**Background**

Tomato growers need help with pollination when bumblebees work poorly: in dull weather, under lamps and after crop treatments. Today workers walk the rows and shake each flower truss by hand. We want a self-driving pollinating robot that runs on the heating pipes between the rows and changes rows by itself. We build 40 a year and sell them to growers, whose own staff look after them with hand tools. It is a middle-priced machine: cost counts, but a stopped machine in flowering time costs the grower more.

**Goals**

- Treat trusses 0.7 to 3.0 m above the floor, on both sides, up to 0.7 m from the aisle's centre.
- Keep up with 7 trusses per metre of aisle at 0.4 m/s.
- Rise from the lowest to the highest trusses within 12 s.
- Carry 10 kg of the grower's instruments at working height.
- Run 5 hours at 480 W average from a 48 V battery, which two people can exchange.
- Let two people push a dead machine out of a row.

**Constraints**

- Pipes: 51 mm diameter at 550 mm centres, lying on the floor, with tapered ends on the central path.
- Aisle 950 mm wide. Doors 2.2 m high. It turns on a path 2.2 m wide, with ramps of 5%.
- At most 350 kg.
- Stays upright when a branch pulls sideways with 150 N at 3 m.
- Low service covers bear a person's step, 800 N.
- 10 to 40 °C, 95% humidity, drips and spray.
- Stops for people in its way and under descending parts, to ISO 13849-1 PL d.
- Our shop cuts, folds, machines, welds and paints. Suppliers offer casting, moulding, extrusion, printing, gears, springs, plating and electronics.

---

## What a row demands

Seven trusses a metre at 0.4 m/s is 2.8 trusses a second, or 0.36 s each. The working band is 2.3 m high, yet the machine must pass a 2.2 m door. These two facts settle the layout.

| Choice | Taken | Alternative | Why it loses |
|---|---|---|---|
| Shaking the truss | Air pulses | An arm that touches it | 0.36 s to find, reach and leave each truss |
| Reaching 3.0 m | Two stacked lifts | One lift | With four nozzle rows over 561 mm it still needs 1,739 mm of travel, and stands about 2.65 m high |
| Floor and pipe | 250 mm wheel and 190 mm drum on one shaft | One 250 mm wheel for both | Its axle rises 51 mm on the pipe; the drum's rises 21 |
| Lift screw | 5 mm lead | 10 mm lead | The motor brake holds 1.5 times the load, not 2.9 |

## Eight nozzles and their air

The head has four nozzles a side at 187 mm pitch. With the robot on the floor and the lifts down, the lowest jet is 602 mm up. Two strokes of 1,060 mm bring the highest to 3,323 mm. Each nozzle swivels from 30° back to 65° forward, so it can follow a truss. The axes are upright, so the nozzles' weight asks no torque of the servos: about 5×10⁻⁴ kg m² at 100 rad/s² needs 0.05 N m, against 0.65 rated.

Two 1 mm jets at 3 bar pass about 59 l/min. A 0.3 s burst, open half the time, uses 0.15 l, so 2.8 trusses a second take 25 l/min. The compressor gives 80 l/min at 4 bar. Receivers of 2.5 and 1.3 litres cover moments when all nozzles fire. A drilled aluminium block feeds the steel jet tubes, so the printed nozzle holds no pressure.

A stereo camera in a tilting pod looks ahead, and the nozzles fire by distance travelled. Disc springs press the pod's yoke on a friction washer, which is meant to hold it without power.

## Two lifts in a 1.97 m machine

Both stages are one module: an aluminium profile 1,450 mm long, two 20 mm rails, four blocks and a 20 × 5 ball screw. The lower lift carries about 66 kg (upper stage 29, head 27, instruments 10), or 647 N. A 1.27 N m motor gives 2π × 1.27 × 0.9 / 0.005 = 1,436 N. Its 1.5 N m brake holds 1,885 N before friction helps. At 120 mm/s the screw turns at 1,440 rpm. Head and upper stage overhang the lower rails with about 97 N m. Over blocks 230 mm apart that is 0.2 kN a block, against 17.8 kN.

The screw hangs from a fixed bearing at the top. The lower bearing floats, because screw and profile expand differently.

## From path to pipe

Drive wheels at mid-length let the robot turn on the spot. Four castors carry the rest of the weight on the floor, and four flanged idlers on the pipes. The idlers lift it 16 mm, so the castors hang clear.

Each drive set hangs in a cradle that pivots 280 mm from the axle. Its spring is 200 mm free and 128 fitted, at 5.1 N/mm: 367 N at a 390 mm lever, or 511 N at the wheel. With the set's own weight we estimate 670 N. The wheel can sink 24 mm and rise 10.

On a 5% ramp with 3% rolling resistance, a heavy 310 kg with instruments needs 243 N, or 15 N m a wheel. Motor and 25:1 reducer give 29.

## Pieces for 40 machines a year

At this volume tooling doesn't pay, apart from a simple extrusion die and a spinning mandrel; a supplier for the spinning must still be found. Most pieces are cut, folded, sawn or machined.

| Pieces | Material | Process | What it asks of the shape |
|---|---|---|---|
| Frame tubes, columns, seats | S235 | Sawn, welded | Square ends; threads cut after welding |
| Lugs, hangers, mast foot, cradles | S235 | Laser, some folded | Flat outlines, few folds |
| Shafts, axles, pivot pins | C45 | Turned | Steps that suit each chucking |
| Deck, skirt, housing, mast skins | 5052, 2 mm | Laser, folded or rolled | Bend radius of one thickness |
| Tray, equipment plate, the head's spine, walls and lids, shelves | 5052, 4 mm | Laser, some folded | Thick enough to tap M4 |
| Hatch ribs, skirt's end bars | 6063-T6 | Sawn | Stock sections |
| Lift profiles | 6063-T6 | Extruded, milled | Stock on the rail seats |
| End and carriage plates, nut brackets, drums | 6061-T6 | Milled or turned | Few set-ups |
| Idler wheels, harness combs | Acetal | Turned; laser | Plain sections |
| Nozzles | ASA | Printed | Support under the duct only |
| Pod neck and shell | PA12 | Powder printed | Screw holes in the print |

Motors, reducers, bearings, guides, castors, floor wheels, battery, drives, valves, sensors and energy chains are bought.

## Covers that get stepped on

The hatch over the air supply has four 30 × 30 × 3 angles under it. With 800 N at the middle of one, over a 360 mm span, M = 72 N m. The angle alone has 681 mm³, so it sees 106 MPa. Beside the welds that hold it to the hatch, 6063-T6 yields at about 65.

## Wires, water and hoses

Fuses, drives and computer stand on one plate behind a gasketed door. Cables from the base enter through a sealing plate under the mast's foot, the tail's through a grommet in the deck. Those for the lifts and the head rise behind the liner and leave through two ports near its top. The left energy chain feeds the upper motor; the right one takes power, data and a 10 mm air hose to the head. Hot air passes an aftercooler before it reaches ordinary plastic hose.

## Building and servicing it

Weld and coat the frame, then fit axles, castors and drive sets. Lower the shell on, and fit drums and wheels through its side openings. Bolt in the air tray from below. Build the mast lying flat, stand it on two dowels and screw it down. Mast cover, shroud, electrics, battery and housing follow, then the head.

The battery, 424 mm wide and 262 high with its handles, fits through a 432 × 362 mm doorway. A side panel comes off for a wheel change.

## Check against the brief

The model that follows doesn't yet have scanners certified for PL d, and they hold up its release.

- Truss heights: met, 0.62 to 3.34 m on the pipes.
- Shaking at 0.7 m from the centre: to be tested. The jet mouth is 0.47 m away, and we estimate 9 m/s at 0.5 m.
- Truss rate: air supply met; aim to be tested. Wheel slip on a wet pipe shifts the burst; if too far, an idler must get an encoder.
- Rise within 12 s: met, 8.8 s plus acceleration. Coming down takes about 25 s, because the upper lift comes home first and the last 300 mm are slow.
- Instruments, 10 kg: met. The lifts carry the weight, and the head's upper lid has eight tapped M4 holes, four on each side of the camera pod. On the head's front or sides, instruments would come down beyond the mat; on the lid, and within its outline, they have the mat under them. With all 10 kg on one side, 47 mm from the spine's wall, the lid sees about 9 MPa, of some 65 that welded 5052 bears.
- 5 h at 480 W: met when new, 48 V × 60 Ah / 480 W = 6 h. Below 83% of its capacity the battery falls short and must be replaced.
- Battery exchange: to be tested. A doorway 280 mm high would pass the battery, but with 18 mm above the handles it leaves no room for lifting hands. So the housing's rear wall is 420 mm high, and its doorway leaves 362 − 262 = 100 mm. Handling 28 kg through it is to be tested.
- Dead machine: a reserve battery opens the wheel brakes; push force to be tested. A head left up would not pass the doors, so a hold-to-run switch on the same battery raises it or brings both lifts down, with the mat live. Two strokes of 1,060 mm at 20 mm/s take 106 s. Even with two outputs at their 2 A fuses, that is 2 × 2 × 106 / 3,600 = 0.12 Ah of the battery's 1.3.
- Pipes: the wheels are set for 550 mm centres; climbing the tapered ends is to be tested.
- Aisle: met, about 855 mm of the 950 with castors swung out.
- Doors: met, 1,970 mm high.
- Turning: to be tested. The 1,904 mm circle fits the path, but the robot must also run straight before the pipes, so that its castors trail, and the pipe ends take up some of the path. The front idlers have at most 2,200 − 952 − 720 = 528 mm, less those ends. A run of 0.5 m would leave the ends 28 mm. With 38 mm of trail the castors come within about 1° of straight in 0.2 m, so the run is set to that, and the ends may take up 528 − 200 = 328 mm.
- Mass: budget 270 kg. The finished machine may come nearer 300; to be weighed.
- Ramp: to be tested. The foot needs 13 mm of the 24 mm droop. The crest needs 13 mm of rise and the wheel has 10, so a castor pair lifts slightly. This stays open: the spring post's shoulder must leave the cradle about 19 mm, not 15. Above about 6.5% the idler flanges, 15 mm off the floor, touch first.
- Side pull: not shown. A rigid machine would tip at 270 × 9.81 × 0.275 / 2.95 = 247 N. But the sprung drums, which the pipes press up by 5 mm more than the floor does, carry about 1,440 N and leave the idlers about 605 N a side, while the pull shifts 150 × 2.95 / 0.55 = 805 N, so one side's idlers lift. The lean must be worked out, and springs or droop stops changed if the 20 mm flanges leave the pipe. Sway to be tested.
- Step: not shown. The ribs must be deeper, or welded only near their ends, and be worked out again with the 2 mm sheet that joins them to the beams; denting between them to be tested.
- Heat, damp and spray: to be tested.
- PL d: missed. The small laser scanners are not certified safety devices. Four stop buttons and a switching mat under the head remain. Scanners certified for PL d must come instead, dearer and larger, and sit lower, as from the deck they would look over a person lying down. Their seats in nose and tail must be worked out, and each stop function's level, the mat's too.
- Pod friction: we estimate 0.33 to 0.43 N m against 0.325 needed, a thin margin; stronger springs or a wider washer must raise it, to be tested.
- Cost: not costed.

design.py (build123d, millimetres) builds the pieces and their assembly, and ends with product, the parts list, where each made piece names the folder of its shop programs. Its other words: bodies: what moves as one, the first standing still; joins: how the copies of a body hold; joints: a tree, each at 0 in the pose drawn; stops: copies that meet at the end of a range; couples: gears, screws, belts and cables; rolls: how it runs on the floor; springs: their two ends; cables: drawn only; order: each copy with the way it comes from, and how far; show: about six seconds of the product at work; along: threaded on before the wire is fixed; yearly: how many are made in a year; spec: the ratings, loads, sizes and flows of such a product; drives: what moves each axis; tools: tool points with their payload. Part 1 of 5:

FILE: design.py
"""Greenhouse pipe-rail pollinating robot: wheeled base, two-stage lift, head with eight air nozzles, camera pod."""

import math

from build123d import *


UP, DOWN, RIGHT, LEFT, BACK, FRONT = (0, 0, 1), (0, 0, -1), (1, 0, 0), (-1, 0, 0), (0, 1, 0), (0, -1, 0)
SIDES = (1, -1)
PITCH = {3: 0.5, 4: 0.7, 5: 0.8, 6: 1, 8: 1.25, 10: 1.5, 12: 1.75}  # ISO metric coarse
CLEAR = {3: 3.4, 4: 4.5, 5: 5.5, 6: 6.6, 8: 9, 10: 11, 12: 13.5}
CAP_HEAD = {3: 5.5, 4: 7, 5: 8.5, 6: 10, 8: 13, 10: 16, 12: 18}  # ISO 4762
CLINCH = {3: (4.2, 6.3, 1.5), 4: (5.4, 7.9, 2), 5: (6.4, 8.7, 2)}  # self-clinching nuts: hole, collar, height
BUTTON_HEAD = {3: 5.7, 4: 7.6, 5: 9.5, 6: 10.5}  # ISO 7380
OVERSIZE = {4: 5.5, 6: 7.5}  # clearance holes that meet a welded part
SKIN, SHEET = 2, 4  # covers; brackets and trays, tapped M4. Both bend at a radius of one thickness
RIVET_HOLE, RIVET_HEAD, RIVET_L, RIVET_THREAD = 9, 10, 11.2, 6.5  # blind rivet nut M6, as set
PANEL_HOLE = 22.3  # IEC 60947-5-1 control units


def grid(xs, ys):
    return [(x, y) for x in xs for y in ys]


def pair(size):
    return (size, -size)


# Shell of the base
BASE_L, BASE_W, BASE_R = 1800, 770, 90
DECK_Z, SKIRT_Z = 330, 80
NOSE_Y = -BASE_L / 2
RAIL_NOTCH_X, RAIL_NOTCH_W, RAIL_NOTCH_H = 245, 90, 18
CASTOR_NOTCH_L, CASTOR_NOTCH_H = 170, 34
CUP_X, CUP_Z, CUP_D, CUP_DEPTH, CUP_R = 190, 208, 100, 32, 5
EYE_Z, EYE_FACE, EYE_BODY, EYE_LUG = 219, 128, 100, 3
EYE_HOLES = grid(pair(47), pair(68))
FINDER_X, FINDER_Z, FINDER_Y = 271, 110, 30  # pipe sensor's bracket
FINDER_HOLES = [(11, 208), (-11, 151)]
HATCH_W, HATCH_FRONT, HATCH_GAP, SILL_REAR = 396, -680, 1.5, -148
HATCH_REAR = -316  # the hatch ends ahead of the mast, where a fixed sill takes over
RIB, RIB_T, RIB_L, RIB_YS = 30, 3, 356, range(-674, HATCH_REAR, 100)  # angles under the hatch bear a person's step
LATCHES = [(-163, -612), (145, -422)]
LATCH_DEEP, LATCH_TURN, CAM_REACH, CAM_W, CAM_T = 42, 90, 48, 20, 4
DECK_SCREW_X, DECK_SCREW_Y = 310, 620
SCANNER_AT, SCANNER_HOLES, SCANNER_EAR_T, SCANNER_WAY = (-330, -852), grid(pair(31), (0,)), 3, 14
DECK_STOP_AT, PILOT_AT = (300, 728), (-290, -815)
DECK_SLOT_AT, DECK_SLOT = (245, 400), (96, 18)  # the tail's cables come up here
END_LANES, END_LEAD_D = range(35, -36, -10), 5  # the leads from the nose, or from the tail, side by side, and the thickest of them
EDGE_BAR_H, EDGE_BAR_T, SIDE_BAR_L, END_BAR_L = 30, 4, 860, 390  # they stiffen the skirt's lower edge
WHEEL_PANEL_L, PANEL_SEAM = 380, 1  # a flush panel in each side comes off for a change of wheel or drum
ARCH_W, ARCH_TOP, ARCH_LAP, PANEL_CLIP_Y = 262, 290, 20, 70  # the side bar frames the opening behind it
CLIP_W, CLIP_FOOT, CLIP_LEG, CLIP_ANGLE, CLIP_PLAY = 30, 20, 22, 30, 0.2

# Frame
TUBE, TUBE_WALL, TUBE_R = 40, 3, 5
FRAME_TOP = DECK_Z - SKIN
FRAME_Z, FRAME_LOW = FRAME_TOP - TUBE / 2, FRAME_TOP - TUBE
BEAM_X, BEAM_L = 200, 1600
BAY_W = 2 * BEAM_X - TUBE
OUTRIGGER_L = 150
SEAT_Y, SEAT_T = 110, 20
SEAT_HOLES = (-160, -25, 25, 160)
SEAT_DOWEL_X, SEAT_DOWEL_D, SEAT_DOWEL_SLOT = 130, 10, (16, 10.2)  # outside the columns; the foot's hole and slot take any error in the dowels' distance
TRAY_Y, TRAY_L, TRAY_W, TRAY_Z = -482, 336, 350, 95
TRAY_SCREWS = grid(pair(BEAM_X), (-345, -560))
END_TUBE_Y = (BEAM_L - TUBE) / 2
SIDE_STAY_Y, END_STAY_X, STAY_GAP = 140, 95, 2  # stays back the skirt's edge bars on both sides of each wheel and camera
LANE_Z, COMB_W, COMB_SCREWS, COMB_WASHER_T = (270, 245, 220), 110, grid(pair(30), (0,)), 1.6  # the harness runs in three layers under the deck

# Running gear
GAUGE, PIPE_D = 550, 51  # heating pipes, whose tapered ends lie on the path
# The idlers lift the robot, and each drum presses its cradle up by 5. So a castor beside a pipe hangs off the floor, by 6 even with one idler axle off the pipes,
# and has no cause to swivel. Each idler axle lies 193 beyond its castors' pivots, which sweep 88
RAIL_LIFT = 16
WHEEL_D, WHEEL_W, WHEEL_X, WHEEL_HUB = 250, 50, 322, 38
AXLE_Z = WHEEL_D / 2
TREAD_D, DRUM_D, DRUM_X, DRUM_HUB, DRUM_WALL, DRUM_GLUE = 190, 178, 240, 25, 6, 0.1
SHAFT_D, SHAFT_IN, COLLAR_D, COLLAR_X = 25, 18, 32, 227
SHAFT_OUT, HUB_X = WHEEL_X + WHEEL_HUB - 0.5, WHEEL_X - DRUM_HUB
KEY_W, KEY_H, KEY_L, KEY_SUNK, KEYWAY_TOP = 8, 7, 56, 4, 15.8  # DIN 6885 for a 25 mm shaft
CRADLE_X, CRADLE_W, CRADLE_T, CRADLE_TOP, CRADLE_LOW, CRADLE_REAR = 124, 134, 5, 55, -40, 140
KEY_X = (CRADLE_X, WHEEL_X + 5)
PIVOT_Y, PIVOT_D, SLEEVE_D, LUG_T, LUG_PLAY = -280, 16, 40, 10, 0.5
BUSH_D, BUSH_L, BUSH_COLLAR, BUSH_FLANGE, BUSH_TIGHT = 22, 16, 28, 3, 0.04  # sintered bush, s7 in H7
LUG_X = CRADLE_W / 2 + BUSH_FLANGE + LUG_PLAY
LUG_EYE, PIN_PLAY, PIN_HEAD_D, PIN_HEAD_T = 16.2, 0.05, 22, 5
PIN_L = 2 * (LUG_X + LUG_T) + 0.5
SPRING_D, SPRING_WIRE, SPRING_COILS, SPRING_FREE = 38, 4, 13, 200
SPRING_Z = AXLE_Z + CRADLE_TOP
SPRING_L = FRAME_TOP - SEAT_T - SPRING_Z
POST_D, POST_STEM, POST_SLOT = 24, 14, (24, 19)
BUMP, DROOP = 15, 35  # at the post; the wheel rises 10 and sinks 24, so it keeps the floor at the foot of a 9% ramp
POST_L = SPRING_L + CRADLE_T + DROOP
UNIT_BOLT, UNIT_FLANGE, UNIT_H, UNIT_GRUB, GRUB_L = 49.5, 14, 35.8, 31.5, 6  # UCFL205
REDUCER_W, REDUCER_L, REDUCER_H, REDUCER_NECK, RATIO = 90, 96, 100, 90, 25
SLEEVE_GRUB, BEVEL = -51, 0.4  # slope of the bevel stage's pitch cone
REDUCER_HOLES = grid(pair(32), pair(35))
IDLER_Y, IDLER_X, IDLER_W, IDLER_D, IDLER_FLANGE, IDLER_BORE = 720, 232, 75, 150, 190, 20
IDLER_Z = PIPE_D - RAIL_LIFT + IDLER_D / 2
IDLER_PLAY, IDLER_PINCH = 0.04, 0.2  # on the axle's seat; the end washer clamps the wheel
HANGER_X, HANGER_W, HANGER_T = 187, 128, 6
CASTOR_X, CASTOR_Y, CASTOR_D, CASTOR_H, CASTOR_TRAIL = 338, 527, 100, 128, 38
CASTOR_HOLES, CASTOR_PLATE_T = grid(pair(30), pair(40)), 6
CASTOR_POSE = (0, -45, 0, 0)
WASHER_D, WASHER_T = 32, 3

# 400 W servo motor: 60 square, pilot 50, four holes on a 70 circle, shaft 14 x 30
MOTOR_W, MOTOR_L, MOTOR_FLANGE, MOTOR_PILOT, MOTOR_SHAFT, MOTOR_SHAFT_L = 60, 148, 8, 50, 14, 30
MOTOR_HOLES = grid(pair(24.75), pair(24.75))
MOTOR_PLUG = (44, 122)

# Mast
MAST_W, MAST_INNER, MAST_FRONT, LINER_Y, MAST_BACK, MAST_TOP = 424, 396, -303, -150, -36, 1970
PORT_X, PORT_Z, PORT_D = 112, 1927, 66
COLUMN_X, COLUMN_W, COLUMN_DEEP, COLUMN_WALL, COLUMN_TOP = 80, 40, 100, 2, 1850
COLUMN_Y = MAST_BACK - SKIN - COLUMN_DEEP / 2
FOOT_W, FOOT_L, FOOT_T, CROSS_W, CROSS_T, GUSSET_T = 370, 290, 10, 40, 10, 5
FOOT_TOP = FRAME_TOP + FOOT_T
ENTRY_Y, ENTRY_OPENING, ENTRY_W, ENTRY_T, ENTRY_HOLES = -10, 110, 144, 10, grid(pair(40), pair(64))  # the harness rises through a sealing plate under the foot
RISER_Y, HOSE_LANE, TRAY_LANES, WHEEL_LANES = (-52, -10, 30), 46, (0, 10, 20), (46, 36)  # its three layers there, and places in them
POWER_D, FEEDBACK_D, SWITCH_D = 8, 7, 4  # cables for a motor's phases, for its encoder and brake, and for a lift's limit switches
COVER_SCREW_Z = (785, 1000, 1800)  # the lowest also hold the equipment plate
TIE_BAR_Y, TIE_BAR_Z, TIE_BAR_T = -47, (800, 1250, 1700), 3  # the rising harness is tied to these

# Lift module: X across, Y along the stroke from the profile's lower end, Z out from its back
STAGE_Z, STAGE_PITCH, STROKE, LEAD = 360, 82, 1060, 5
PROFILE_L, PROFILE_W, PROFILE_H, PROFILE_FLOOR, CHANNEL_W, LIP_W, LIP_H = 1450, 152, 40, 9, 84, 6, 5
PROFILE_VOID = (26, 20)
FLUTE_X, FLUTE_W, FLUTE_DEEP = 20, 5, 2  # along the channel's floor, on both sides of the screw
RAIL_X, RAIL_W, RAIL_L, RAIL_PITCH, RAIL_SEAT = 63, 20, 1440, 60, 9  # 20 mm profile rail
RIDGE_X, RIDGE_H = RAIL_X - RAIL_W / 2, 3  # each rail is pushed against a milled ridge as it is screwed down
RAIL_HOLES = [35 + k * RAIL_PITCH for k in range(24)]
BLOCK_HOLES, BLOCK_SPAN = grid(pair(16), pair(18)), 115
FLOOR_X, FLOOR_ROWS = 34, (70, 320, 690, 1040, 1290)
END_HOLES = grid(pair(RAIL_X), (5, 35))
PLATE_T, PLATE_DEEP = 12, 79
SCREW_H, SCREW_D, JOURNAL_D, SCREW_END_D, SCREW_L = 36, 20, 15, 12, 1416
END_DOWEL_X, END_DOWEL_D, DOWEL_L, DOWEL_SLOT = 48, 5, 20, 9  # a hole and a slot in each plate put motor and foot bearing on the screw's axis
END_DOWELS = grid(pair(END_DOWEL_X), (SCREW_H,))
FOOT_BEARING_D, FOOT_BEARING_W, FOOT_BEARING_LIP, JOURNAL_TIGHT = 32, 9, 26, 0.01  # 6002 on k5
SEAT_PLAY, SEAT_FLOAT = 0.02, 1.5  # its outer ring slides, as profile and screw differ by 0.5 over 30 K
SUPPORT_Y, SUPPORT_L, SUPPORT_W, SUPPORT_SEAT, SUPPORT_H = 1344, 27, 70, 38, 28  # BK15
SUPPORT_FLOOR, POCKET_PLAY, POCKET_R = SCREW_H - SUPPORT_H, 0.1, 7  # its pocket is milled with the rails' seats
SUPPORT_HOLES, SUPPORT_SINK, SUPPORT_WASHER_T = grid(pair(27), (6, 21)), (11, 6.5), 1  # counterbored for M6; a washer keeps each tip inside the profile's back
COUPLING_Y, COUPLING_L = 1396, 52
CARRIAGE_Y, CARRIAGE_H, CARRIAGE_W, CARRIAGE_L = 195, 70, 216, 350
CARRIAGE_HOLES = grid(pair(97), (-155, -35, 35, 155))
NUT_Y, NUT_D, NUT_L, NUT_FLANGE_T, BRACKET_L, BRACKET_W, BRACKET_LOW = 155, 36, 51, 10, 60, 60, 13
NUT_HOLES, BRACKET_HOLES = grid(pair(16.6), pair(16.6)), grid(pair(18), pair(12))
BUFFER_X, BUFFER_H, BUFFER_D, BUFFER_L = 40, 68, 20, 20  # a pair gives 6 at the drive's peak; stage and head have 15 over the deck
STRIKER_W, STRIKER_HOLES = 20, grid(pair(20), (0,))
STRIKER_Y = (CARRIAGE_L - STRIKER_W) / 2
BAR_IN, BAR_T, BAR_PINCH = 78, 10, 0.2  # the toe meets the lip before the heel meets the carriage
FLAG_X, FLAG_Y, FLAG_L = 92, (-92, 92), 36
SWITCH_Y, SWITCH_H, SWITCH_HOLES = ((103, 1163), (287, 478, 1347)), 23, pair(9)
ARM_HOLES, ARM_T = [(-48, 20), (-48, 52)], 3

# Circlip DIN 471 for 15, under the foot bearing
EXTERNAL_CIRCLIP_T = 1  # ring thickness
EXTERNAL_CIRCLIP_LUG = 3.6  # height of the lugs, across the ring
EXTERNAL_CIRCLIP_B = 2.2  # ring's width opposite the gap
EXTERNAL_CIRCLIP_HOLE = 1.7  # plier holes
EXTERNAL_CIRCLIP_WIDE = 3.4  # width of a lug, along the ring
EXTERNAL_CIRCLIP_GROOVE = 14.3  # groove diameter
EXTERNAL_CIRCLIP_GAP = 3.3  # gap between the lugs, fitted
CIRCLIP_SLOT = 1.1

# Energy chains: the left one feeds the upper lift's motor, the right one the head
CHAIN_X, CHAIN_W, CHAIN_H, CHAIN_R, CHAIN_PITCH, CHAIN_HOLE, CHAIN_END = 163, 57, 28, 64, 33, 14, 12
CHAIN_SPAN = 2 * CHAIN_R + CHAIN_H
CHAINS = {"left": (-CHAIN_X, 1850, 1800, 945), "right": (CHAIN_X, 1885, 1235, 595)}  # x, fixed end, moving end, bottom of the loop
# Each chain is a fixed and a moving run; its loop stays where it hangs with the lifts down

# Shroud, housing and console; heights above the deck
SHROUD_W = 516
SHROUD = [(-308, 0), (-308, 970), (-200, 970), (-34, 815), (-34, 770)]
SHROUD_OPENING = (400, 430)  # in its back, toward the housing
SHROUD_PLAY = MAST_FRONT - SHROUD[0][0] - SKIN  # round the mast; its screws then draw its back against the cover
HOUSING_W, HOUSING_TOE = 544, -255
ROOF = [(-33, 495), (590, 420), (590, 0)]
SEAL_W, SEAL_TOP, SEAL_BAND, SEAL_FREE, SEAL_T = 504, 490, 12, 10, 7  # foam between the shroud's back and the housing's front
HOUSING_FRONT, HOUSING_OPENING = SHROUD[-1][0] + SEAL_T, (450, 468)
DRIP_Z, DRIP_LEG, DRIP_LIP, DRIP_FALL = 512, 18, 24, 30  # sheds the mast's run-off over that joint onto the roof
CONSOLE_W, CONSOLE_FRONT, CONSOLE_REAR = 532, 268, 410
CONSOLE = [(CONSOLE_FRONT, 728), (380, 728), (505, 635), (CONSOLE_REAR, 520)]
ROOF_SLOT_Y, ROOF_SLOT = (CONSOLE_FRONT + CONSOLE_REAR) / 2, (180, 70)  # inside the console, which is seal welded to the roof all round
TAB_L, TAB_W, TAB_T, TAB_HOLE = 32, 40, 6, 20
SHROUD_SCREWS = grid(pair(SHROUD_W / 2 - SKIN - TAB_HOLE), (-265, -170))
HOUSING_TAB_Y, HOUSING_SCREWS = 65, grid(pair(248), (TAB_HOLE,))  # the housing slides under two clips, and is screwed from outside through its rear wall
DOOR_W, DOOR_H, DOOR_Z, DOOR_LAP = 476, 406, 209, 22  # the battery passes it, with 100 above its handles for lifting hands
DOOR_HOLES = grid((-210, -70, 70, 210), pair((DOOR_H - DOOR_LAP) / 2)) + grid(pair((DOOR_W - DOOR_LAP) / 2), pair(65))
GASKET_FREE, GASKET_T = 3, 2
FAN_X, FAN_HOLES, FAN_OPENING, FILTER_T = 110, grid(pair(41.25), pair(41.25)), 88, 10  # 92 mm fan
WALL_UNIT_X, WALL_UNIT_Z = 60, 480  # isolator and charging socket, in the console's back under its overhang
SCREEN_CUT, SCREEN_HOLES = (152, 88), grid(pair(84), pair(40))
DESK_UNITS = {"Reset button": 150, "Desk stop button": 215, "Brake release switch": -150, "Lift switch": -215}

# Electrics and air: length, width, height, and the places (x, y, turn) of the copies
GEAR_Y, GEAR_W, GEAR_H, GEAR_TONGUE = 166, 520, 422, 200  # the equipment plate stands in the housing and faces the door
GEAR_FEET = grid(pair(100), (133,))
GEAR_SLOT_H, GEAR_SLOT = 250, (150, 40)
TRAY_TOP = TRAY_Z + SHEET
EAR, EAR_T = 7, 2
TRAY_UNITS = {
    "Compressor": ((250, 120, 140), [(105, TRAY_Y, 90)]),
    "Air receiver": ((250, 124, 140), [(-103, -510, 90)]),
    "Regulator": ((56, 48, 125), [(-103, -340, 0)]),
    "Aftercooler": ((200, 76, 50), [(2, -520, 90)]),
}
COOLER_FAN_X, COOLER_FAN_D, COOLER_FAN_H, COOLER_WALL, COOLER_PITCH = 62, 60, 10, 8, 6  # the aftercooler lies under the harness
DRAINED, DRAIN_HOLE, DRAIN_L = ("Air receiver", "Regulator"), 26, 15  # their automatic drains hang through the tray
HEAD_DRAIN_L = 30  # the head's receiver stands upright, with its automatic drain under it
UNLOADER_X, UNLOADER_INLET, GAS_D, GAS_PITCH, GAS_L = -20, (0, -26, 35), 13.16, 1.337, 9  # the unloader is screwed into the receiver's G1/4 inlet
FUSE_ROW, DRIVE_ROW, CONTROL_ROW = 38, 146, 340
GEAR_UNITS = {
    "Main fuse": ((60, 32, 30), [(-205, FUSE_ROW, 0)]),
    "Fuse block": ((76, 36, 40), [(-100, FUSE_ROW, 0)]),
    "Main contactor": ((56, 50, 62), [(0, FUSE_ROW, 0)]),
    "Drive fuse block": ((96, 50, 40), [(108, FUSE_ROW, 0)]),
    "Charge fuse": ((44, 28, 26), [(215, FUSE_ROW, 0)]),
    "Servo drive": ((130, 86, 38), [(138 - 92 * k, DRIVE_ROW, 90) for k in range(4)]),
    "Safety relay": ((132, 66, 90), [(-219, DRIVE_ROW, 90)]),
    "Reserve battery": ((86, 56, 48), [(219, DRIVE_ROW, 90)]),
    "Control fuse block": ((76, 36, 40), [(165, GEAR_SLOT_H, 0)]),
    "Computer": ((190, 130, 56), [(-142, CONTROL_ROW, 0)]),
    "Converter 24 V": ((90, 74, 36), [(150, CONTROL_ROW, 90)]),
    "Converter 12 V": ((70, 56, 26), [(222, CONTROL_ROW, 90)]),
}
HEAD_UNITS = {
    "Head receiver": ((200, 100, 106), [(0, 190, 90)]),
    "Valve manifold": ((200, 60, 58), [(0, 470, 90)]),
    "Converter 6 V": ((100, 74, 36), [(0, 800, 0)]),
}
UNITS, HEAVY_UNITS = {**TRAY_UNITS, **GEAR_UNITS, **HEAD_UNITS}, ("Compressor", "Computer")
PLUG_D, PLUG_H, VALVE_PITCH, MANIFOLD_H = 12, 10, 22, 28
RELAY_WAYS = (
    "coil", "valve", "head", "drive 1", "drive 2", "drive 3", "drive 4", "supply", "reserve", "mode", "mat",
    "charger", "key", "lift", "reset", "desk stop", "nose stop", "nose field", "deck stop", "tail stop", "tail field",
)
SOCKETS = {  # keyed plugs and air fittings on top of each unit
    "Servo drive": {"supply": (-50, 0), "link in": (-15, -28), "link out": (-15, 28), "safe": (-15, 0), "reserve": (10, -20), "reserve out": (10, 20), "inputs": (10, 0), "power": (40, -18), "feedback": (40, 18)},
    "Converter 24 V": {"in": (-25, 0), "out": (25, 0)},
    "Control fuse block": {"relay": (-27, 0), "board": (-9, 0), "reserve": (9, 0), "in": (27, 0)},
    "Converter 12 V": {"in": (-18, -10), "through": (-18, 10), "out": (20, 0)},
    "Converter 6 V": {"in": (30, 12), "out": (-30, -12)},
    "Main contactor": {"line": (-16, 12), "load": (16, 12), "coil": (0, -10)},
    "Main fuse": {"in": (20, 0), "out": (-20, 0)},
    "Charge fuse": {"in": (-12, 0), "out": (12, 0)},
    "Fuse block": {"minus": (-26, -9), "plus": (-26, 9), "converters": (0, 0), "drives minus": (26, -9), "drives plus": (26, 9)},
    "Drive fuse block": dict(zip(("minus", "plus", "compressor", "drive 4", "head", "drive 3", "drive 1", "drive 2"), grid(range(-36, 37, 24), (-12, 12)))),
    "Reserve battery": dict(zip(("drive 2", "drive 1", "key", "drive 3", "in", "relay"), grid((-28, 0, 28), (-12, 12)))),
    "Air receiver": {"sensor": (-70, 0), "out": (70, 0)},
    "Head receiver": {"in": (-40, 0), "out": (40, 0)},
    "Compressor": {"air": (-95, 0), "supply": (10, 14), "sensor": (-10, 14), "run": (10, -14), "fan": (-10, -14)},
    "Aftercooler": {"in": (-70, -18), "out": (-10, 22), "fan": (28, -20)},
    "Computer": dict(zip(("supply", "board", "drives", "screen", "nose scanner", "tail scanner", "nose camera", "tail camera", "head bus", "pod camera", "relay"), grid(range(-75, 76, 30), (-20, 30)))),
    "Safety relay": dict(zip(RELAY_WAYS, grid(range(-54, 55, 18), (-20, 0, 20)))),
    "Regulator": {"in": (-11, -10), "out": (11, -10), "valve": (0, 11)},
    "Valve manifold": {"air": (-55, -12), "valves": (77, 10)},
}
BATTERY, BATTERY_Y, BATTERY_FLANGE, BATTERY_PLAY = (350, 260, 220), 442, (424, 282, 4), 3  # it hangs through the deck by its flange
HANDLE_H = 38
BATTERY_HOLES = grid(pair(BEAM_X), pair(95))
POLE_X, POLE_Y = {"plus": 110, "minus": 70, "charge": -110}, -95
BOARD_L, BOARD_W, BOARD_T, STANDOFF_L = 120, 80, 1.6, 10
BOARD_PLUGS = {"24 V": (-52, -14), "6 V": (-52, 12), "bus": (53, 0), "inputs": (-22, -32), "outputs": (20, -32)}
SERVO_PLUG_Y, SERVO_PLUG_PITCH = 31, 11
BOARD_HOLES, BASE_BOARD_AT, HEAD_BOARD_Z = grid(pair(55), pair(35)), (40, CONTROL_ROW), 680

# Head: origin at the foot of its back
HEAD_W, HEAD_DEEP, HEAD_H, HEAD_R, HEAD_Z, HEAD_RIM = 420, 226, 943, 55, 355, 21
HEAD_Y = LINER_Y - 2 * STAGE_PITCH
WINDOW_X, WINDOW_H, WINDOW_PITCH = 130, 124, 187
SILLS = [222 + k * WINDOW_PITCH for k in range(4)]
SIDE_SLOT_AT, SIDE_SLOT = (-88, 581), (76, 16)  # in the middle band of each side
LID_SCREW_X, LID_SCREW_Z = (-138, 0, 138), 16
INSTRUMENT_HOLES = grid((-185, -135, 135, 185), (-190, -100))  # for the grower's instruments, beside the pod; they open into the nozzle bays, clear of the cables
SPINE_W, SPINE_DEEP, HEAD_PORT_Z, HEAD_PORT = 226, 215, 922, (58, 26)
SPINE_PORT_Y, SPINE_PORT = -52, (60, 22)
MAT_T, MAT_INSET = 10, 6  # switching mat under the head
NOZZLE_X, NOZZLE_Y, SHELF_DROP = 148, -156, 20
SHELF_SCREWS, SHELF_SCREW_Z, SHELF_TAB_Y, SHELF_TAB_Z, LEAD_Y, HOSE_Y, HOSE_Z = (45, 85), 14, 120, 10, 60, 80, -22
NOZZLE_D, NOZZLE_H, NOZZLE_REACH, NOZZLE_LEAN, INLET_R, INLET_Z = 58, 100, 86, 7, 40, 12
NOZZLE_DUCT = [(18, 42, 14, 80), (34, 33, 16, 77), (50, 27, 18, 75), (68, 23, 13, 81), (NOZZLE_REACH + 8, 22, 4, 92)]  # radius, width, bottom, top
NOZZLE_SLOTS, SLOT_W, SLOT_H, NOZZLE_FLOOR = (28, 68), 5, 26, 5.1
SLOT_FLOOR, JET_D, JET_TUBE_D, JET_L, JET_SEAT = 76, 1, 3, 34, 4  # a stainless jet tube ends in each slot
JET_BLOCK_X, JET_BLOCK_W, JET_BLOCK_TOP, RISER_D, BRANCH_HOLE = (34, 49), 12, 72.5, 5.5, 2  # a drilled block feeds both, so the print holds no pressure
BOND_GAP, PRINT_GAP = 0.1, 0.6  # for epoxy, across a drilled seat and across a printed one
CARTRIDGE_D, CARTRIDGE_L, BRANCH_D, FEED_D = 8, 9, 4, 10  # hoses to each nozzle and to the head
SWIVEL = (-30, 65)  # forward from square to the row
NOZZLE_POSE = {1: (58, 8, 42, 5), -1: (22, 28, 35, 25)}  # right and left, from the lowest
SERVO_HOLES, SERVO_EAR_T, HORN_Z, HORN_HOLES = grid((-34.85, 14.65), pair(5)), 2.5, 17.4, grid((0,), pair(7))  # standard servo, ears 49.5 x 10
SERVO_MID = -10.1

# Camera pod: origin on its tilt axis
NECK_Y, NECK_D, NECK_BASE, NECK_R, TILT_Z, POD_POSE = -146, 76, 50, 23, 145, 45  # the pod's rear step swings 6 clear of the upper motor plate
NECK_HOLES, NECK_FLANGE = [(32, 0), (0, 32), (-32, 0), (0, -32)], 6
YOKE_IN, YOKE_W, YOKE_EYE, YOKE_GAP, POD_LOW = 27, 32, 6.1, 1, 30
LINING_D, SHIM_T = 20, 1  # disc springs press the yoke on a lining, which holds the pod without power
TILT_SPRING_D, TILT_SPRING_BORE, TILT_SPRING_T, TILT_SPRING_FREE = 12.5, 6.2, 0.35, 0.8  # DIN 2093 C
TILT_SPRINGS, TILT_SPRING_FITTED = 4, 0.5  # stacked in series
TILT_SPRING_SEAT = YOKE_GAP + SHEET + SHIM_T
SHOULDER_L = TILT_SPRING_SEAT + TILT_SPRINGS * TILT_SPRING_FITTED
POD_W, POD_FRONT, POD_REAR, POD_H, POD_STEP_W, POD_STEP_L = 190, -100, 95, 46, 112, 28
POD_WINDOW_X, POD_WINDOW_Z, POD_WINDOW = 56, 50, (44, 22)
POD_SCREWS, CAMERA_HOLES, YOKE_HOLES = grid(pair(83), pair(72)), grid(pair(30), (-80,)), grid(pair(12), (0,))
POD_CABLE_AT, LID_CABLE_AT, GROMMET_HOLE = (-52, 0), (-52, NECK_Y), 12.5

FROM_FOOT, FROM_TOP = (Align.CENTER, Align.CENTER, Align.MIN), (Align.CENTER, Align.CENTER, Align.MAX)


def on(point, way):
    """The place at a point whose z axis points that way."""
    return Plane(origin=point, z_dir=way).location


def bore(points, out, d, depth):
    """Holes from points on a face that looks toward out."""
    with Locations(*[on(p, out) for p in points]):
        Cylinder(d / 2, depth, align=FROM_TOP, mode=Mode.SUBTRACT)


def tap(points, out, d, depth):
    """Blind tapped holes, drilled three pitches deeper than their thread."""
    bore(points, out, d, depth)
    bore(points, out, round(d - PITCH[d], 1), depth + 3 * PITCH[d])


def rivet_holes(points, out, wall):
    """Holes for rivet nuts in a tube's wall, countersunk so that the heads lie flush."""
    with Locations(*[on(p, out) for p in points]):
        CounterSinkHole(RIVET_HOLE / 2, RIVET_HEAD / 2, wall, 90)


def block(xs, ys, zs, mode=Mode.ADD):
    """A box between two values on each axis."""
    with Locations(tuple(sum(v) / 2 for v in (xs, ys, zs))):
        Box(*(abs(v[1] - v[0]) for v in (xs, ys, zs)), mode=mode)


def rod(start, way, d, length, mode=Mode.ADD):
    with Locations(on(start, way)):
        Cylinder(d / 2, length, align=FROM_FOOT, mode=mode)


def at_height(points, z):
    return [(x, y, z) for x, y in points]


def outline(plane, points, radii=None):
    """A polygon on a plane; radii rounds the corners that it numbers."""
    with BuildSketch() as shape:
        with BuildLine():
            Polyline(*points, close=True)
        make_face()
        for k, r in (radii or {}).items():
            fillet(shape.vertices().sort_by_distance((*points[k], 0))[0], r)
    return plane * shape.sketch


def folded(plane, points, t, r=None):
    """The section of a bent sheet that lies to the left of a line; r is the inside radius."""
    line = [Vector(p) for p in points]
    ways = [(b - a).normalized() for a, b in zip(line, line[1:])]
    lefts = [Vector(-w.Y, w.X) for w in ways]
    inner = [p + (a + b) * (t / (1 + a.dot(b))) for p, a, b in zip(line, lefts[:1] + lefts, lefts + lefts[-1:])]
    radii = {}
    for k, (a, b) in enumerate(zip(ways, ways[1:]), 1):
        turns_left = a.cross(b).Z > 0
        radii[k], radii[2 * len(line) - 1 - k] = (r or t) + t * turns_left, (r or t) + t * (not turns_left)
    return outline(plane, [(p.X, p.Y) for p in line + inner[::-1]], radii)


def turned(points):
    """A body of revolution about z from (radius, z) corners."""
    revolve(outline(Plane.XZ, points), Axis.Z)


def toward(start, length, angle):
    """The end of a line that leaves a point at an angle to the first axis."""
    return (start[0] + length * math.cos(math.radians(angle)), start[1] + length * math.sin(math.radians(angle)))


def portal(plane, outside, opening, r=20):
    """A frame that is open below; outside and opening are (width, height), and r rounds the opening."""
    right = [(opening[0] / 2, opening[1]), (opening[0] / 2, 0), (outside[0] / 2, 0), (outside[0] / 2, outside[1])]
    return outline(plane, right + [(-x, y) for x, y in right[::-1]], {0: r, 7: r})


def cable_way(length, width):
    """A round or oblong opening, in the sketch that is being drawn."""
    return Circle(width / 2, mode=Mode.PRIVATE) if length == width else SlotOverall(length, width, mode=Mode.PRIVATE)


def ears(name):
    """The screw holes of a boxed unit, in its own frame: two, or four on a heavy one."""
    length, width, _ = UNITS[name][0]
    corners = grid(pair(length / 2 + EAR), pair(width / 4))
    return corners if name in HEAVY_UNITS else corners[::3]


def unit_places(name):
    return [Location((x, y, 0), (0, 0, turn)) for x, y, turn in UNITS[name][1]]


def ear_points(names):
    """Those holes for all copies of the units, on the plate that carries them."""
    return [tuple((place * Pos(*e)).position)[:2] for name in names for place in unit_places(name) for e in ears(name)]


def roof_z(y):
    (y0, z0), (y1, z1) = ROOF[:2]
    return z0 + (z1 - z0) * (y - y0) / (y1 - y0)


def chain_holes(name, moving):
    """The x and z of the two screws at one end of an energy chain."""
    x, fixed_end, moving_end, _ = CHAINS[name]
    return [(x + s * CHAIN_HOLE, (moving_end if moving else fixed_end) - CHAIN_END) for s in SIDES]


(DESK_Y0, DESK_Z0), (DESK_Y1, DESK_Z1) = CONSOLE[1:3]  # the console's sloping face
DESK = Plane(origin=(0, (DESK_Y0 + DESK_Y1) / 2, (DESK_Z0 + DESK_Z1) / 2), x_dir=LEFT, z_dir=(0, DESK_Z0 - DESK_Z1, DESK_Y1 - DESK_Y0))
ROOF_WAY = Plane(origin=(0, ROOF_SLOT_Y, roof_z(ROOF_SLOT_Y)), x_dir=RIGHT, z_dir=(0, ROOF[0][1] - ROOF[1][1], ROOF[1][0] - ROOF[0][0]))


# Frame: welded from S235 tube and plate


def box_section(plane, w=TUBE, h=TUBE, wall=TUBE_WALL):
    with BuildSketch(plane) as section:
        RectangleRounded(w, h, TUBE_R)
        RectangleRounded(w - 2 * wall, h - 2 * wall, TUBE_R - wall, mode=Mode.SUBTRACT)
    return section.sketch


def make_beam():
    with BuildPart() as beam:
        extrude(box_section(Plane.XZ), BEAM_L / 2, both=True)
        rivet_holes([(0, y, -TUBE / 2) for x, y in TRAY_SCREWS if x > 0], DOWN, TUBE_WALL)
        rivet_holes([(0, BATTERY_Y + y, TUBE / 2) for x, y in BATTERY_HOLES if x > 0], UP, TUBE_WALL)
    return beam.part


def make_cross_tube():
    with BuildPart() as tube:
        extrude(box_section(Plane.YZ), BAY_W / 2, both=True)
        bore([(0, 0, -TUBE / 2)], DOWN, 6.6, TUBE_WALL)  # vent and drain
        rivet_holes([(x, TUBE / 2, 0) for x, _ in COMB_SCREWS], BACK, TUBE_WALL)
    return tube.part


def make_outrigger():
    with BuildPart() as tube:
        extrude(box_section(Plane.YZ), OUTRIGGER_L)
        rivet_holes([(DECK_SCREW_X - BEAM_X - TUBE / 2, 0, TUBE / 2)], UP, TUBE_WALL)
    return tube.part


def make_castor_post():
    length = FRAME_LOW - CASTOR_H - CASTOR_PLATE_T
    with BuildPart() as post:
        extrude(box_section(Plane.XY), length)
    return post.part


def make_castor_pad():
    with BuildPart() as pad:
        with BuildSketch():
            RectangleRounded(86, 106, 8)
            Circle(5.5, mode=Mode.SUBTRACT)  # drains the post
            with Locations(*CASTOR_HOLES):
                Circle(CLEAR[8] / 2, mode=Mode.SUBTRACT)
        extrude(amount=CASTOR_PLATE_T)
    return pad.part


def make_axle_hanger():
    top, half = FRAME_LOW - IDLER_Z, HANGER_W / 2
    with BuildPart() as hanger:
        extrude(outline(Plane.XY, [(-half, -36), (half, -36), (half, top), (-half, top)], {0: 15, 1: 15}), HANGER_T, dir=UP)
        bore([(0, 0, HANGER_T)], UP, 36, HANGER_T)
        bore([(x, 0, HANGER_T) for x in pair(UNIT_BOLT)], UP, CLEAR[12], HANGER_T)
    return hanger.part


def make_pivot_lug():
    top, half = FRAME_LOW - AXLE_Z, TUBE / 2
    with BuildPart() as lug:
        extrude(outline(Plane.XY, [(-half, -22), (half, -22), (half, top), (-half, top)], {0: 15, 1: 15}), LUG_T, dir=UP)
        bore([(0, 0, LUG_T)], UP, LUG_EYE, LUG_T)
    return lug.part


def make_mast_seat():
    with BuildPart() as seat:
        Box(BAY_W, TUBE, SEAT_T, align=FROM_TOP)
        bore([(x, 0, 0) for x in SEAT_HOLES], UP, 10, SEAT_T)
        bore([(-SEAT_DOWEL_X, 0, 0)], UP, SEAT_DOWEL_D, DOWEL_L / 2 + 4)  # reamed for a dowel
    return seat.part


def make_spring_post():
    """Guides the cradle's spring; its shoulder is the bump stop, its end washer the droop stop."""
    shoulder = POST_L - SPRING_L + BUMP
    with BuildPart() as post:
        turned([(0, 0), (POST_STEM / 2 - 0.5, 0), (POST_STEM / 2, 0.5), (POST_STEM / 2, shoulder), (POST_D / 2 - 0.5, shoulder), (POST_D / 2, shoulder + 0.5), (POST_D / 2, POST_L), (0, POST_L)])
        tap([(0, 0, 0)], DOWN, 8, 16)
    return post.part


def stay_outline(to_skirt):
    """From a tube's lower outer corner down to the skirt's edge bar; the slope leads the shell in."""
    tip, low = to_skirt - SKIN - EDGE_BAR_T - STAY_GAP, SKIRT_Z + 4 - FRAME_LOW
    corners = [(0, 0), (-25, 0), (tip - 20, low), (tip, low), (tip, low + 40), (15, TUBE - TUBE_R), (0, TUBE - TUBE_R)]
    return outline(Plane.XZ, corners, {2: 5, 3: 5, 4: 20})


def make_side_stay():
    with BuildPart() as stay:
        extrude(stay_outline(BASE_W / 2 - BEAM_X - TUBE / 2), SHEET / 2, both=True)
    return stay.part


def make_end_stay():
    with BuildPart() as stay:
        extrude(stay_outline((BASE_L - BEAM_L) / 2), SHEET / 2, both=True)
    return stay.part


def make_tray():
    """Hangs between the beams under the hatch and carries the air supply."""
    half, high, wing = TRAY_W / 2, FRAME_LOW - TRAY_Z, BEAM_X + 16
    with BuildPart() as tray:
        section = [(-wing, high - SHEET), (-half, high - SHEET), (-half, 0), (half, 0), (half, high - SHEET), (wing, high - SHEET)]
        extrude(folded(Plane.XZ, section, SHEET), TRAY_L / 2, both=True)
        bore([(x, y - TRAY_Y, high) for x, y in TRAY_SCREWS], UP, OVERSIZE[6], SHEET)
        with BuildSketch(Plane.YZ):  # lighten and air it
            with Locations(*grid(pair(TRAY_L / 4 - 5), (high / 2 - 5,))):
                RectangleRounded(120, 100, 20)
        extrude(amount=half, both=True, mode=Mode.SUBTRACT)
        for x, y in LATCHES:  # room for each cam's quarter turn
            s = math.copysign(1, x)
            block((s * (half - 2 * SHEET), s * wing), (y - TRAY_Y - s * CAM_W, y - TRAY_Y + s * (CAM_REACH + 8)), (high - 24, high), Mode.SUBTRACT)
        bore([(x, y - TRAY_Y, SHEET) for x, y in ear_points(TRAY_UNITS)], UP, 4, SHEET)
        bore([(x, y - TRAY_Y, SHEET) for name in DRAINED for x, y, _ in UNITS[name][1]], UP, DRAIN_HOLE, SHEET)
    return tray.part


def make_harness_comb():
    """Hangs on a cross tube; each layer of cables slides into a slot from the side and is tied to the finger under it."""
    half, low = COMB_W / 2, LANE_Z[-1] - FRAME_Z - 17
    with BuildPart() as comb:
        with BuildSketch():
            add(outline(Plane.XY, [(-half, low), (half, low), (half, 15), (-half, 15)], dict.fromkeys(range(4), 4)))
            with Locations(*[(half, z - FRAME_Z) for z in LANE_Z]):
                SlotOverall(2 * (COMB_W - 13), FEED_D + 2, mode=Mode.SUBTRACT)
            with Locations(*COMB_SCREWS):
                Circle(CLEAR[6] / 2, mode=Mode.SUBTRACT)
        extrude(amount=SHEET)
    return comb.part


# Running gear


def make_cradle():
    """Carries one wheel set; the origin lies on the axle."""
    half, front = CRADLE_W / 2, PIVOT_Y - 28
    with BuildPart() as cradle:
        section = [(half, CRADLE_LOW), (half, CRADLE_TOP), (-half, CRADLE_TOP), (-half, CRADLE_LOW)]
        extrude(folded(Plane.XZ.offset(-CRADLE_REAR), section, CRADLE_T), CRADLE_REAR - front, dir=FRONT)
        with BuildSketch(Plane.YZ):  # the shaft comes in from below
            with Locations((0, CRADLE_LOW)):
                SlotCenterToCenter(-2 * CRADLE_LOW, 30, rotation=90)
            with Locations(*[(y, 0) for y in pair(UNIT_BOLT)]):
                Circle(CLEAR[12] / 2)
            with Locations((PIVOT_Y, 0)):
                Circle(SLEEVE_D / 2 + 0.1)
        extrude(amount=half, both=True, mode=Mode.SUBTRACT)
        bore(at_height(REDUCER_HOLES, CRADLE_TOP), UP, CLEAR[8], CRADLE_T)
        with BuildSketch(Plane.XY.offset(CRADLE_TOP)):
            with Locations((0, SEAT_Y)):  # round the spring's post
                SlotOverall(*POST_SLOT, rotation=90)
            with Locations((0, -REDUCER_NECK - MOTOR_L / 2 + 10)):  # over the motor and its screws
                RectangleRounded(80, MOTOR_L, 15)
        extrude(amount=-CRADLE_T, mode=Mode.SUBTRACT)
    return cradle.part


def make_pivot_sleeve():
    """Welded through both webs, it stops the open channel from twisting under the overhung wheel."""
    r, hole = SLEEVE_D / 2, BUSH_D / 2
    end = [(r, CRADLE_W / 2 - 1), (r - 1, CRADLE_W / 2), (hole + 0.5, CRADLE_W / 2), (hole, CRADLE_W / 2 - 0.5)]
    with BuildPart() as sleeve:
        turned(end + [(x, -z) for x, z in end[::-1]])
    return sleeve.part


def make_cradle_spring():
    """5.1 N/mm; with the set's own weight it puts 670 N on the wheel, still 420 N fully sunk, and leaves the rest to castors or idlers. Drawn as its envelope."""
    with BuildPart() as spring:
        with BuildSketch():
            Circle(SPRING_D / 2)
            Circle(SPRING_D / 2 - SPRING_WIRE, mode=Mode.SUBTRACT)
        extrude(amount=SPRING_L)
    return spring.part


def make_pivot_pin():
    r, head, top = (PIVOT_D - PIN_PLAY) / 2, PIN_HEAD_D / 2, PIN_L + PIN_HEAD_T
    with BuildPart() as pin:
        turned([(0, 0), (r - 1, 0), (r, 1), (r, PIN_L), (head, PIN_L), (head, top - 0.5), (head - 0.5, top), (0, top)])
        tap([(0, 0, 0)], DOWN, 8, 16)
    return pin.part


def make_drive_shaft():
    """Along z from the robot's middle."""
    r, collar = SHAFT_D / 2, COLLAR_D / 2
    with BuildPart() as shaft:
        turned([(0, SHAFT_IN), (r - 1, SHAFT_IN), (r, SHAFT_IN + 1), (r, COLLAR_X), (collar, COLLAR_X), (collar, HUB_X), (r, HUB_X), (r, SHAFT_OUT - 1), (r - 1, SHAFT_OUT), (0, SHAFT_OUT)])
        with BuildSketch(Plane.YZ.offset(r - KEY_SUNK)):
            with Locations(*[(0, z) for z in KEY_X]):
                SlotOverall(KEY_L, KEY_W, rotation=90)
        extrude(amount=KEY_SUNK, mode=Mode.SUBTRACT)
        tap([(0, 0, SHAFT_OUT)], UP, 8, 16)
    return shaft.part


def make_rail_drum():
    """Carries the driven tread on the pipe; its cup faces the bearing."""
    r, cup, hole, width = (DRUM_D - DRUM_GLUE) / 2, DRUM_D / 2 - DRUM_WALL, SHAFT_D / 2, WHEEL_X - DRUM_X
    with BuildPart() as drum:
        turned([(cup, 0), (r - 1, 0), (r, 1), (r, width - 1), (r - 1, width), (hole + 0.5, width), (hole, width - 0.5), (hole, width - DRUM_HUB + 1), (hole + 1, width - DRUM_HUB), (cup, width - DRUM_HUB)])
        block((0, KEYWAY_TOP), pair(KEY_W / 2), (0, width), Mode.SUBTRACT)
    return drum.part


def make_drum_tyre():
    """Polyurethane, which grips a wet pipe."""
    with BuildPart() as tyre:
        with BuildSketch():
            Circle(TREAD_D / 2)
            Circle(DRUM_D / 2, mode=Mode.SUBTRACT)
        extrude(amount=WHEEL_X - DRUM_X - 2)
    return tyre.part


def make_idler_axle():
    r, seat, end = SHAFT_D / 2, (IDLER_BORE - IDLER_PLAY) / 2, IDLER_X + IDLER_W - IDLER_PINCH
    half = [(r, IDLER_X - 1), (r - 1, IDLER_X), (seat, IDLER_X), (seat, end - 1), (seat - 1, end), (0, end)]
    with BuildPart() as axle:
        turned([(x, -z) for x, z in half[::-1]] + half)
        tap([(0, 0, end)], UP, 8, 16)
        tap([(0, 0, -end)], DOWN, 8, 16)
    return axle.part


def idler_tread():
    """Flange, lead-in cone and tread as (radius, z); the flange runs inside the pipe."""
    r, flange = IDLER_D / 2, IDLER_FLANGE / 2
    return [(flange, 1), (flange, 6), (r + 6, 18), (r, 28), (r, IDLER_W - 2), (r - 2, IDLER_W)]


def make_idler_wheel():
    hole = IDLER_BORE / 2
    with BuildPart() as wheel:
        turned([(hole, 0), (IDLER_FLANGE / 2 - 1, 0), *idler_tread(), (hole + 0.5, IDLER_W), (hole, IDLER_W - 0.5)])
    return wheel.part


# Shell of the base


def make_skirt_half():
    """The nose; the tail is the same piece turned round."""
    half, seam = BASE_W / 2, -WHEEL_PANEL_L / 2 - PANEL_SEAM
    with BuildPart() as skirt:
        section = [(-half, seam), (-half, NOSE_Y), (half, NOSE_Y), (half, seam)]
        extrude(folded(Plane.XY.offset(SKIRT_Z), section, SKIN, BASE_R - SKIN), FRAME_TOP - SKIRT_Z, dir=UP)
        with BuildSketch(Plane.XZ.offset(-NOSE_Y)):
            with Locations(*[(x, CUP_Z) for x in pair(CUP_X)]):
                Circle(CUP_D / 2)
            with Locations((0, EYE_Z)):
                RectangleRounded(EYE_BODY + 2, EYE_BODY + 2, 4)
            with Locations(*[(x, SKIRT_Z) for x in pair(RAIL_NOTCH_X)]):
                RectangleRounded(RAIL_NOTCH_W, 2 * RAIL_NOTCH_H, 5)
            with Locations(*[(s * (FINDER_X + x), z) for s in SIDES for x, z in FINDER_HOLES]):
                Circle(CLEAR[4] / 2)
        extrude(amount=-SKIN, mode=Mode.SUBTRACT)
        bore([(x, NOSE_Y, EYE_Z + z) for x, z in EYE_HOLES], FRONT, CLINCH[4][0], SKIN)
        with BuildSketch(Plane.YZ):  # the castors swing out here
            with Locations((-CASTOR_Y, SKIRT_Z)):
                RectangleRounded(CASTOR_NOTCH_L, 2 * CASTOR_NOTCH_H, 10)
        extrude(amount=half, both=True, mode=Mode.SUBTRACT)
    return skirt.part


def make_side_bar():
    """Runs along the skirt's edge and arches over the wheel, behind the panel's seams."""
    arch, post, end = ARCH_W / 2, WHEEL_PANEL_L / 2 + ARCH_LAP, SIDE_BAR_L / 2
    right = [(arch, ARCH_TOP - SKIRT_Z), (arch, 0), (end, 0), (end, EDGE_BAR_H), (post, EDGE_BAR_H), (post, FRAME_TOP - SKIRT_Z)]
    with BuildPart() as bar:
        extrude(outline(Plane.XZ, right + [(-x, z) for x, z in right[::-1]], dict.fromkeys((0, 4, 7, 11), 40)), EDGE_BAR_T / 2, both=True)
    return bar.part


def make_wheel_panel():
    """Two clips hook its top behind the arch, and two lugs are screwed from below."""
    face, low, lug = BASE_W / 2, SKIRT_Z - 2 * SKIN, (WHEEL_PANEL_L - TAB_W) / 2
    bar = face - SKIN - EDGE_BAR_T
    with BuildPart() as panel:
        extrude(folded(Plane.XZ, [(bar - TAB_L, low), (face, low), (face, FRAME_TOP - PANEL_SEAM)], SKIN), WHEEL_PANEL_L / 2, both=True)
        block((bar - TAB_L, face), pair(lug - TAB_W / 2), (low, SKIRT_Z), Mode.SUBTRACT)
        bore([(bar - TAB_HOLE, y, low) for y in pair(lug)], DOWN, OVERSIZE[6], SKIN)
    return panel.part

def make_wedge_clip():
    """Welded on z = 0; an edge that slides in from +y is drawn down by its raised leg."""
    with BuildPart() as clip:
        extrude(folded(Plane.YZ, [(-CLIP_FOOT, 0), (0, 0), toward((0, 0), CLIP_LEG, CLIP_ANGLE)], SKIN), CLIP_W / 2, both=True)
    return clip.part


def make_end_bar():
    with BuildPart() as bar:
        Box(END_BAR_L, EDGE_BAR_T, EDGE_BAR_H, align=FROM_FOOT)
    return bar.part


def make_deck():
    hatch, foot = HATCH_W / 2 + HATCH_GAP, FOOT_W / 2 + 2
    opening = [(hatch, HATCH_FRONT - HATCH_GAP), (hatch, SILL_REAR + HATCH_GAP), (foot, SILL_REAR + HATCH_GAP), (foot, FOOT_L / 2 + 2)]
    with BuildPart() as deck:
        with BuildSketch():
            RectangleRounded(BASE_W, BASE_L, BASE_R)
            add(outline(Plane.XY, opening + [(-x, y) for x, y in opening[::-1]], dict.fromkeys((0, 1, 3, 4, 6, 7), 5)), mode=Mode.SUBTRACT)
            with Locations(*grid(pair(DECK_SCREW_X), pair(DECK_SCREW_Y)), *SHROUD_SCREWS):
                Circle(OVERSIZE[6] / 2, mode=Mode.SUBTRACT)
            with Locations((0, BATTERY_Y)):
                RectangleRounded(BATTERY[0] + 2 * BATTERY_PLAY, BATTERY[1] + 2 * BATTERY_PLAY, 10, mode=Mode.SUBTRACT)
                with Locations(*BATTERY_HOLES):
                    Circle(OVERSIZE[6] / 2, mode=Mode.SUBTRACT)
            for s in SIDES:
                with Locations((s * SCANNER_AT[0], s * SCANNER_AT[1])):
                    Circle(SCANNER_WAY / 2, mode=Mode.SUBTRACT)
                    with Locations(*SCANNER_HOLES):
                        Circle(CLINCH[3][0] / 2, mode=Mode.SUBTRACT)
            with Locations(DECK_SLOT_AT):
                SlotOverall(*DECK_SLOT, rotation=90, mode=Mode.SUBTRACT)
            with Locations(DECK_STOP_AT):
                Circle(PANEL_HOLE / 2, mode=Mode.SUBTRACT)
            with Locations(PILOT_AT):
                Circle(4.1, mode=Mode.SUBTRACT)
        extrude(amount=-SKIN)
    return deck.part


def make_scanner_plate():
    """The bare plate under a scanner; it follows the deck's corner."""
    corner = (BASE_R - BASE_W / 2 - SCANNER_AT[0], NOSE_Y + BASE_R - SCANNER_AT[1])
    with BuildPart() as plate:
        with BuildSketch() as plan:
            with Locations((0, -7)):
                Rectangle(76, 66)
            with Locations(corner):
                Circle(BASE_R - SKIN, mode=Mode.INTERSECT)
            fillet(plan.vertices(), 4)
            Circle(SCANNER_WAY / 2, mode=Mode.SUBTRACT)
            with Locations(*SCANNER_HOLES):
                Circle(CLEAR[3] / 2, mode=Mode.SUBTRACT)
        extrude(amount=SKIN)
    return plate.part


def make_hatch():
    with BuildPart() as hatch:
        with BuildSketch():
            with Locations((0, (HATCH_FRONT + HATCH_REAR) / 2)):
                RectangleRounded(HATCH_W, HATCH_REAR - HATCH_FRONT, 4)
            with Locations(*LATCHES):
                Circle(PANEL_HOLE / 2, mode=Mode.SUBTRACT)
        extrude(amount=-SKIN)
    return hatch.part


def make_hatch_rib():
    """Its corner lies on the x axis."""
    with BuildPart() as rib:
        extrude(outline(Plane.YZ, [(0, 0), (RIB, 0), (RIB, RIB_T), (RIB_T, RIB_T), (RIB_T, RIB), (0, RIB)]), RIB_L / 2, both=True)
    return rib.part


def make_sill_plate():
    """Floor of the mast's channel, in line with the hatch."""
    front = HATCH_REAR + HATCH_GAP
    with BuildPart() as sill:
        with BuildSketch():
            with Locations((0, (front + SILL_REAR) / 2)):
                RectangleRounded(HATCH_W, SILL_REAR - front, 4)
        extrude(amount=-SKIN)
    return sill.part


def make_recess_cup():
    """Its floor's inside lies on z = 0."""
    with BuildPart() as cup:
        revolve(folded(Plane.XZ, [(CUP_D / 2, CUP_DEPTH), (CUP_D / 2, 0), (PANEL_HOLE / 2, 0)], SKIN, CUP_R), Axis.Z)
    return cup.part


def make_sensor_bracket():
    """Holds a pipe sensor behind the skirt."""
    with BuildPart() as bracket:
        extrude(folded(Plane.YZ, [(0, 110), (0, 0), (FINDER_Y + 20, 0)], SHEET), 22, both=True)
        bore([(s * x, 0, z - FINDER_Z) for s in SIDES for x, z in FINDER_HOLES], FRONT, 4, SHEET)
        bore([(0, FINDER_Y, SHEET)], UP, 18.5, SHEET)
    return bracket.part


# Mast


def foot_screws():
    return grid(SEAT_HOLES, pair(SEAT_Y))


def make_mast_foot():
    with BuildPart() as foot:
        with BuildSketch():
            RectangleRounded(FOOT_W, FOOT_L, 10)
            with Locations((0, ENTRY_Y)):  # the harness rises here
                RectangleRounded(ENTRY_OPENING, ENTRY_OPENING, 15, mode=Mode.SUBTRACT)
            with Locations((SEAT_DOWEL_X, -SEAT_Y)):  # it points at the other dowel
                SlotOverall(*SEAT_DOWEL_SLOT, rotation=-math.degrees(math.atan2(SEAT_Y, SEAT_DOWEL_X)), mode=Mode.SUBTRACT)
            with Locations(*foot_screws()):
                Circle(CLEAR[10] / 2, mode=Mode.SUBTRACT)
        extrude(amount=FOOT_T)
        bore([(-SEAT_DOWEL_X, SEAT_Y, 0)], DOWN, SEAT_DOWEL_D, FOOT_T)
        bore([(x, ENTRY_Y + y, 0) for x, y in ENTRY_HOLES], DOWN, 5, FOOT_T)
        bore(at_height(GEAR_FEET, FOOT_T), UP, 6, FOOT_T)
    return foot.part


def make_column():
    with BuildPart() as column:
        extrude(box_section(Plane.XY, COLUMN_W, COLUMN_DEEP, COLUMN_WALL), COLUMN_TOP - FOOT_TOP)
        rivet_holes([(0, COLUMN_DEEP / 2, z - FOOT_TOP) for z in COVER_SCREW_Z], BACK, COLUMN_WALL)
    return column.part


def make_gusset():
    with BuildPart() as gusset:
        extrude(outline(Plane.XY, [(10, 0), (125, 0), (125, 15), (15, 300), (0, 300), (0, 10)]), GUSSET_T, dir=UP)
    return gusset.part


def make_cross_plate():
    with BuildPart() as plate:
        Box(2 * COLUMN_X + 10, CROSS_W, CROSS_T, align=FROM_FOOT)
        bore([(x, 0, CROSS_T) for x in pair(FLOOR_X)], UP, 6, CROSS_T)
    return plate.part


def make_tie_bar():
    with BuildPart() as bar:
        with BuildSketch():
            Rectangle(2 * COLUMN_X - COLUMN_W, 24)
            with GridLocations(27, 0, 4, 1):
                SlotOverall(20, 8, mode=Mode.SUBTRACT)
        extrude(amount=TIE_BAR_T)
    return bar.part


def make_mast_liner():
    """The open green channel in which the lifts run."""
    lip, inner = MAST_W / 2, MAST_INNER / 2
    with BuildPart() as liner:
        section = [(-lip, MAST_FRONT), (-inner, MAST_FRONT), (-inner, LINER_Y), (inner, LINER_Y), (inner, MAST_FRONT), (lip, MAST_FRONT)]
        extrude(folded(Plane.XY.offset(DECK_Z), section, SKIN), MAST_TOP - DECK_Z, dir=UP)
        bore([(x, LINER_Y, PORT_Z) for x in pair(PORT_X)], FRONT, PORT_D, SKIN)
        bore([(x, LINER_Y, STAGE_Z + y) for x, y in grid(pair(FLOOR_X), FLOOR_ROWS)], FRONT, OVERSIZE[6], SKIN)
        bore([(x, LINER_Y, z) for name in CHAINS for x, z in chain_holes(name, False)], FRONT, CLINCH[5][0], SKIN)
    return liner.part


def make_mast_cover():
    half, front = MAST_W / 2, MAST_FRONT + SKIN
    with BuildPart() as cover:
        section = [(half, front), (half, MAST_BACK), (-half, MAST_BACK), (-half, front)]
        extrude(folded(Plane.XY.offset(DECK_Z), section, SKIN), MAST_TOP - DECK_Z, dir=UP)
        with BuildSketch(Plane.XZ.offset(-MAST_BACK)):  # opens into the housing
            with Locations((0, DECK_Z)):
                RectangleRounded(FOOT_W + 6, 760, 20)
        extrude(amount=SKIN, mode=Mode.SUBTRACT)
        bore([(x, MAST_BACK, z) for x, z in grid(pair(COLUMN_X), COVER_SCREW_Z)], BACK, OVERSIZE[6], SKIN)
    return cover.part


def make_mast_cap():
    half, front, rear = MAST_W / 2 - SKIN, LINER_Y + SKIN + 0.5, MAST_BACK - SKIN
    with BuildPart() as cap:
        extrude(outline(Plane.XY, [(-half, front), (half, front), (half, rear), (-half, rear)], {2: 3, 3: 3}), SKIN, dir=DOWN)
    return cap.part


# Lift module, twice


def profile_section(stock=0):
    """Rim and voids; as extruded, the rails' seats and ridges have stock."""
    foot, half, channel = PROFILE_W / 2 + LIP_W, PROFILE_W / 2, CHANNEL_W / 2
    seat, ridge, top = PROFILE_H + stock, RIDGE_X + stock, PROFILE_H + RIDGE_H
    right = [(foot, 0), (foot, LIP_H), (half, LIP_H), (half, seat), (ridge, seat), (ridge, top), (channel, top), (channel, PROFILE_FLOOR)]
    right += [(FLUTE_X + a * FLUTE_W / 2, PROFILE_FLOOR - b * FLUTE_DEEP) for a, b in ((1, 0), (1, 1), (-1, 1), (-1, 0))]
    voids = [[(s * (half + channel) / 2 + a * PROFILE_VOID[0] / 2, PROFILE_H / 2 + b * PROFILE_VOID[1] / 2) for a, b in ((-1, -1), (1, -1), (1, 1), (-1, 1))] for s in SIDES]
    return right + [(-x, z) for x, z in right[::-1]], voids
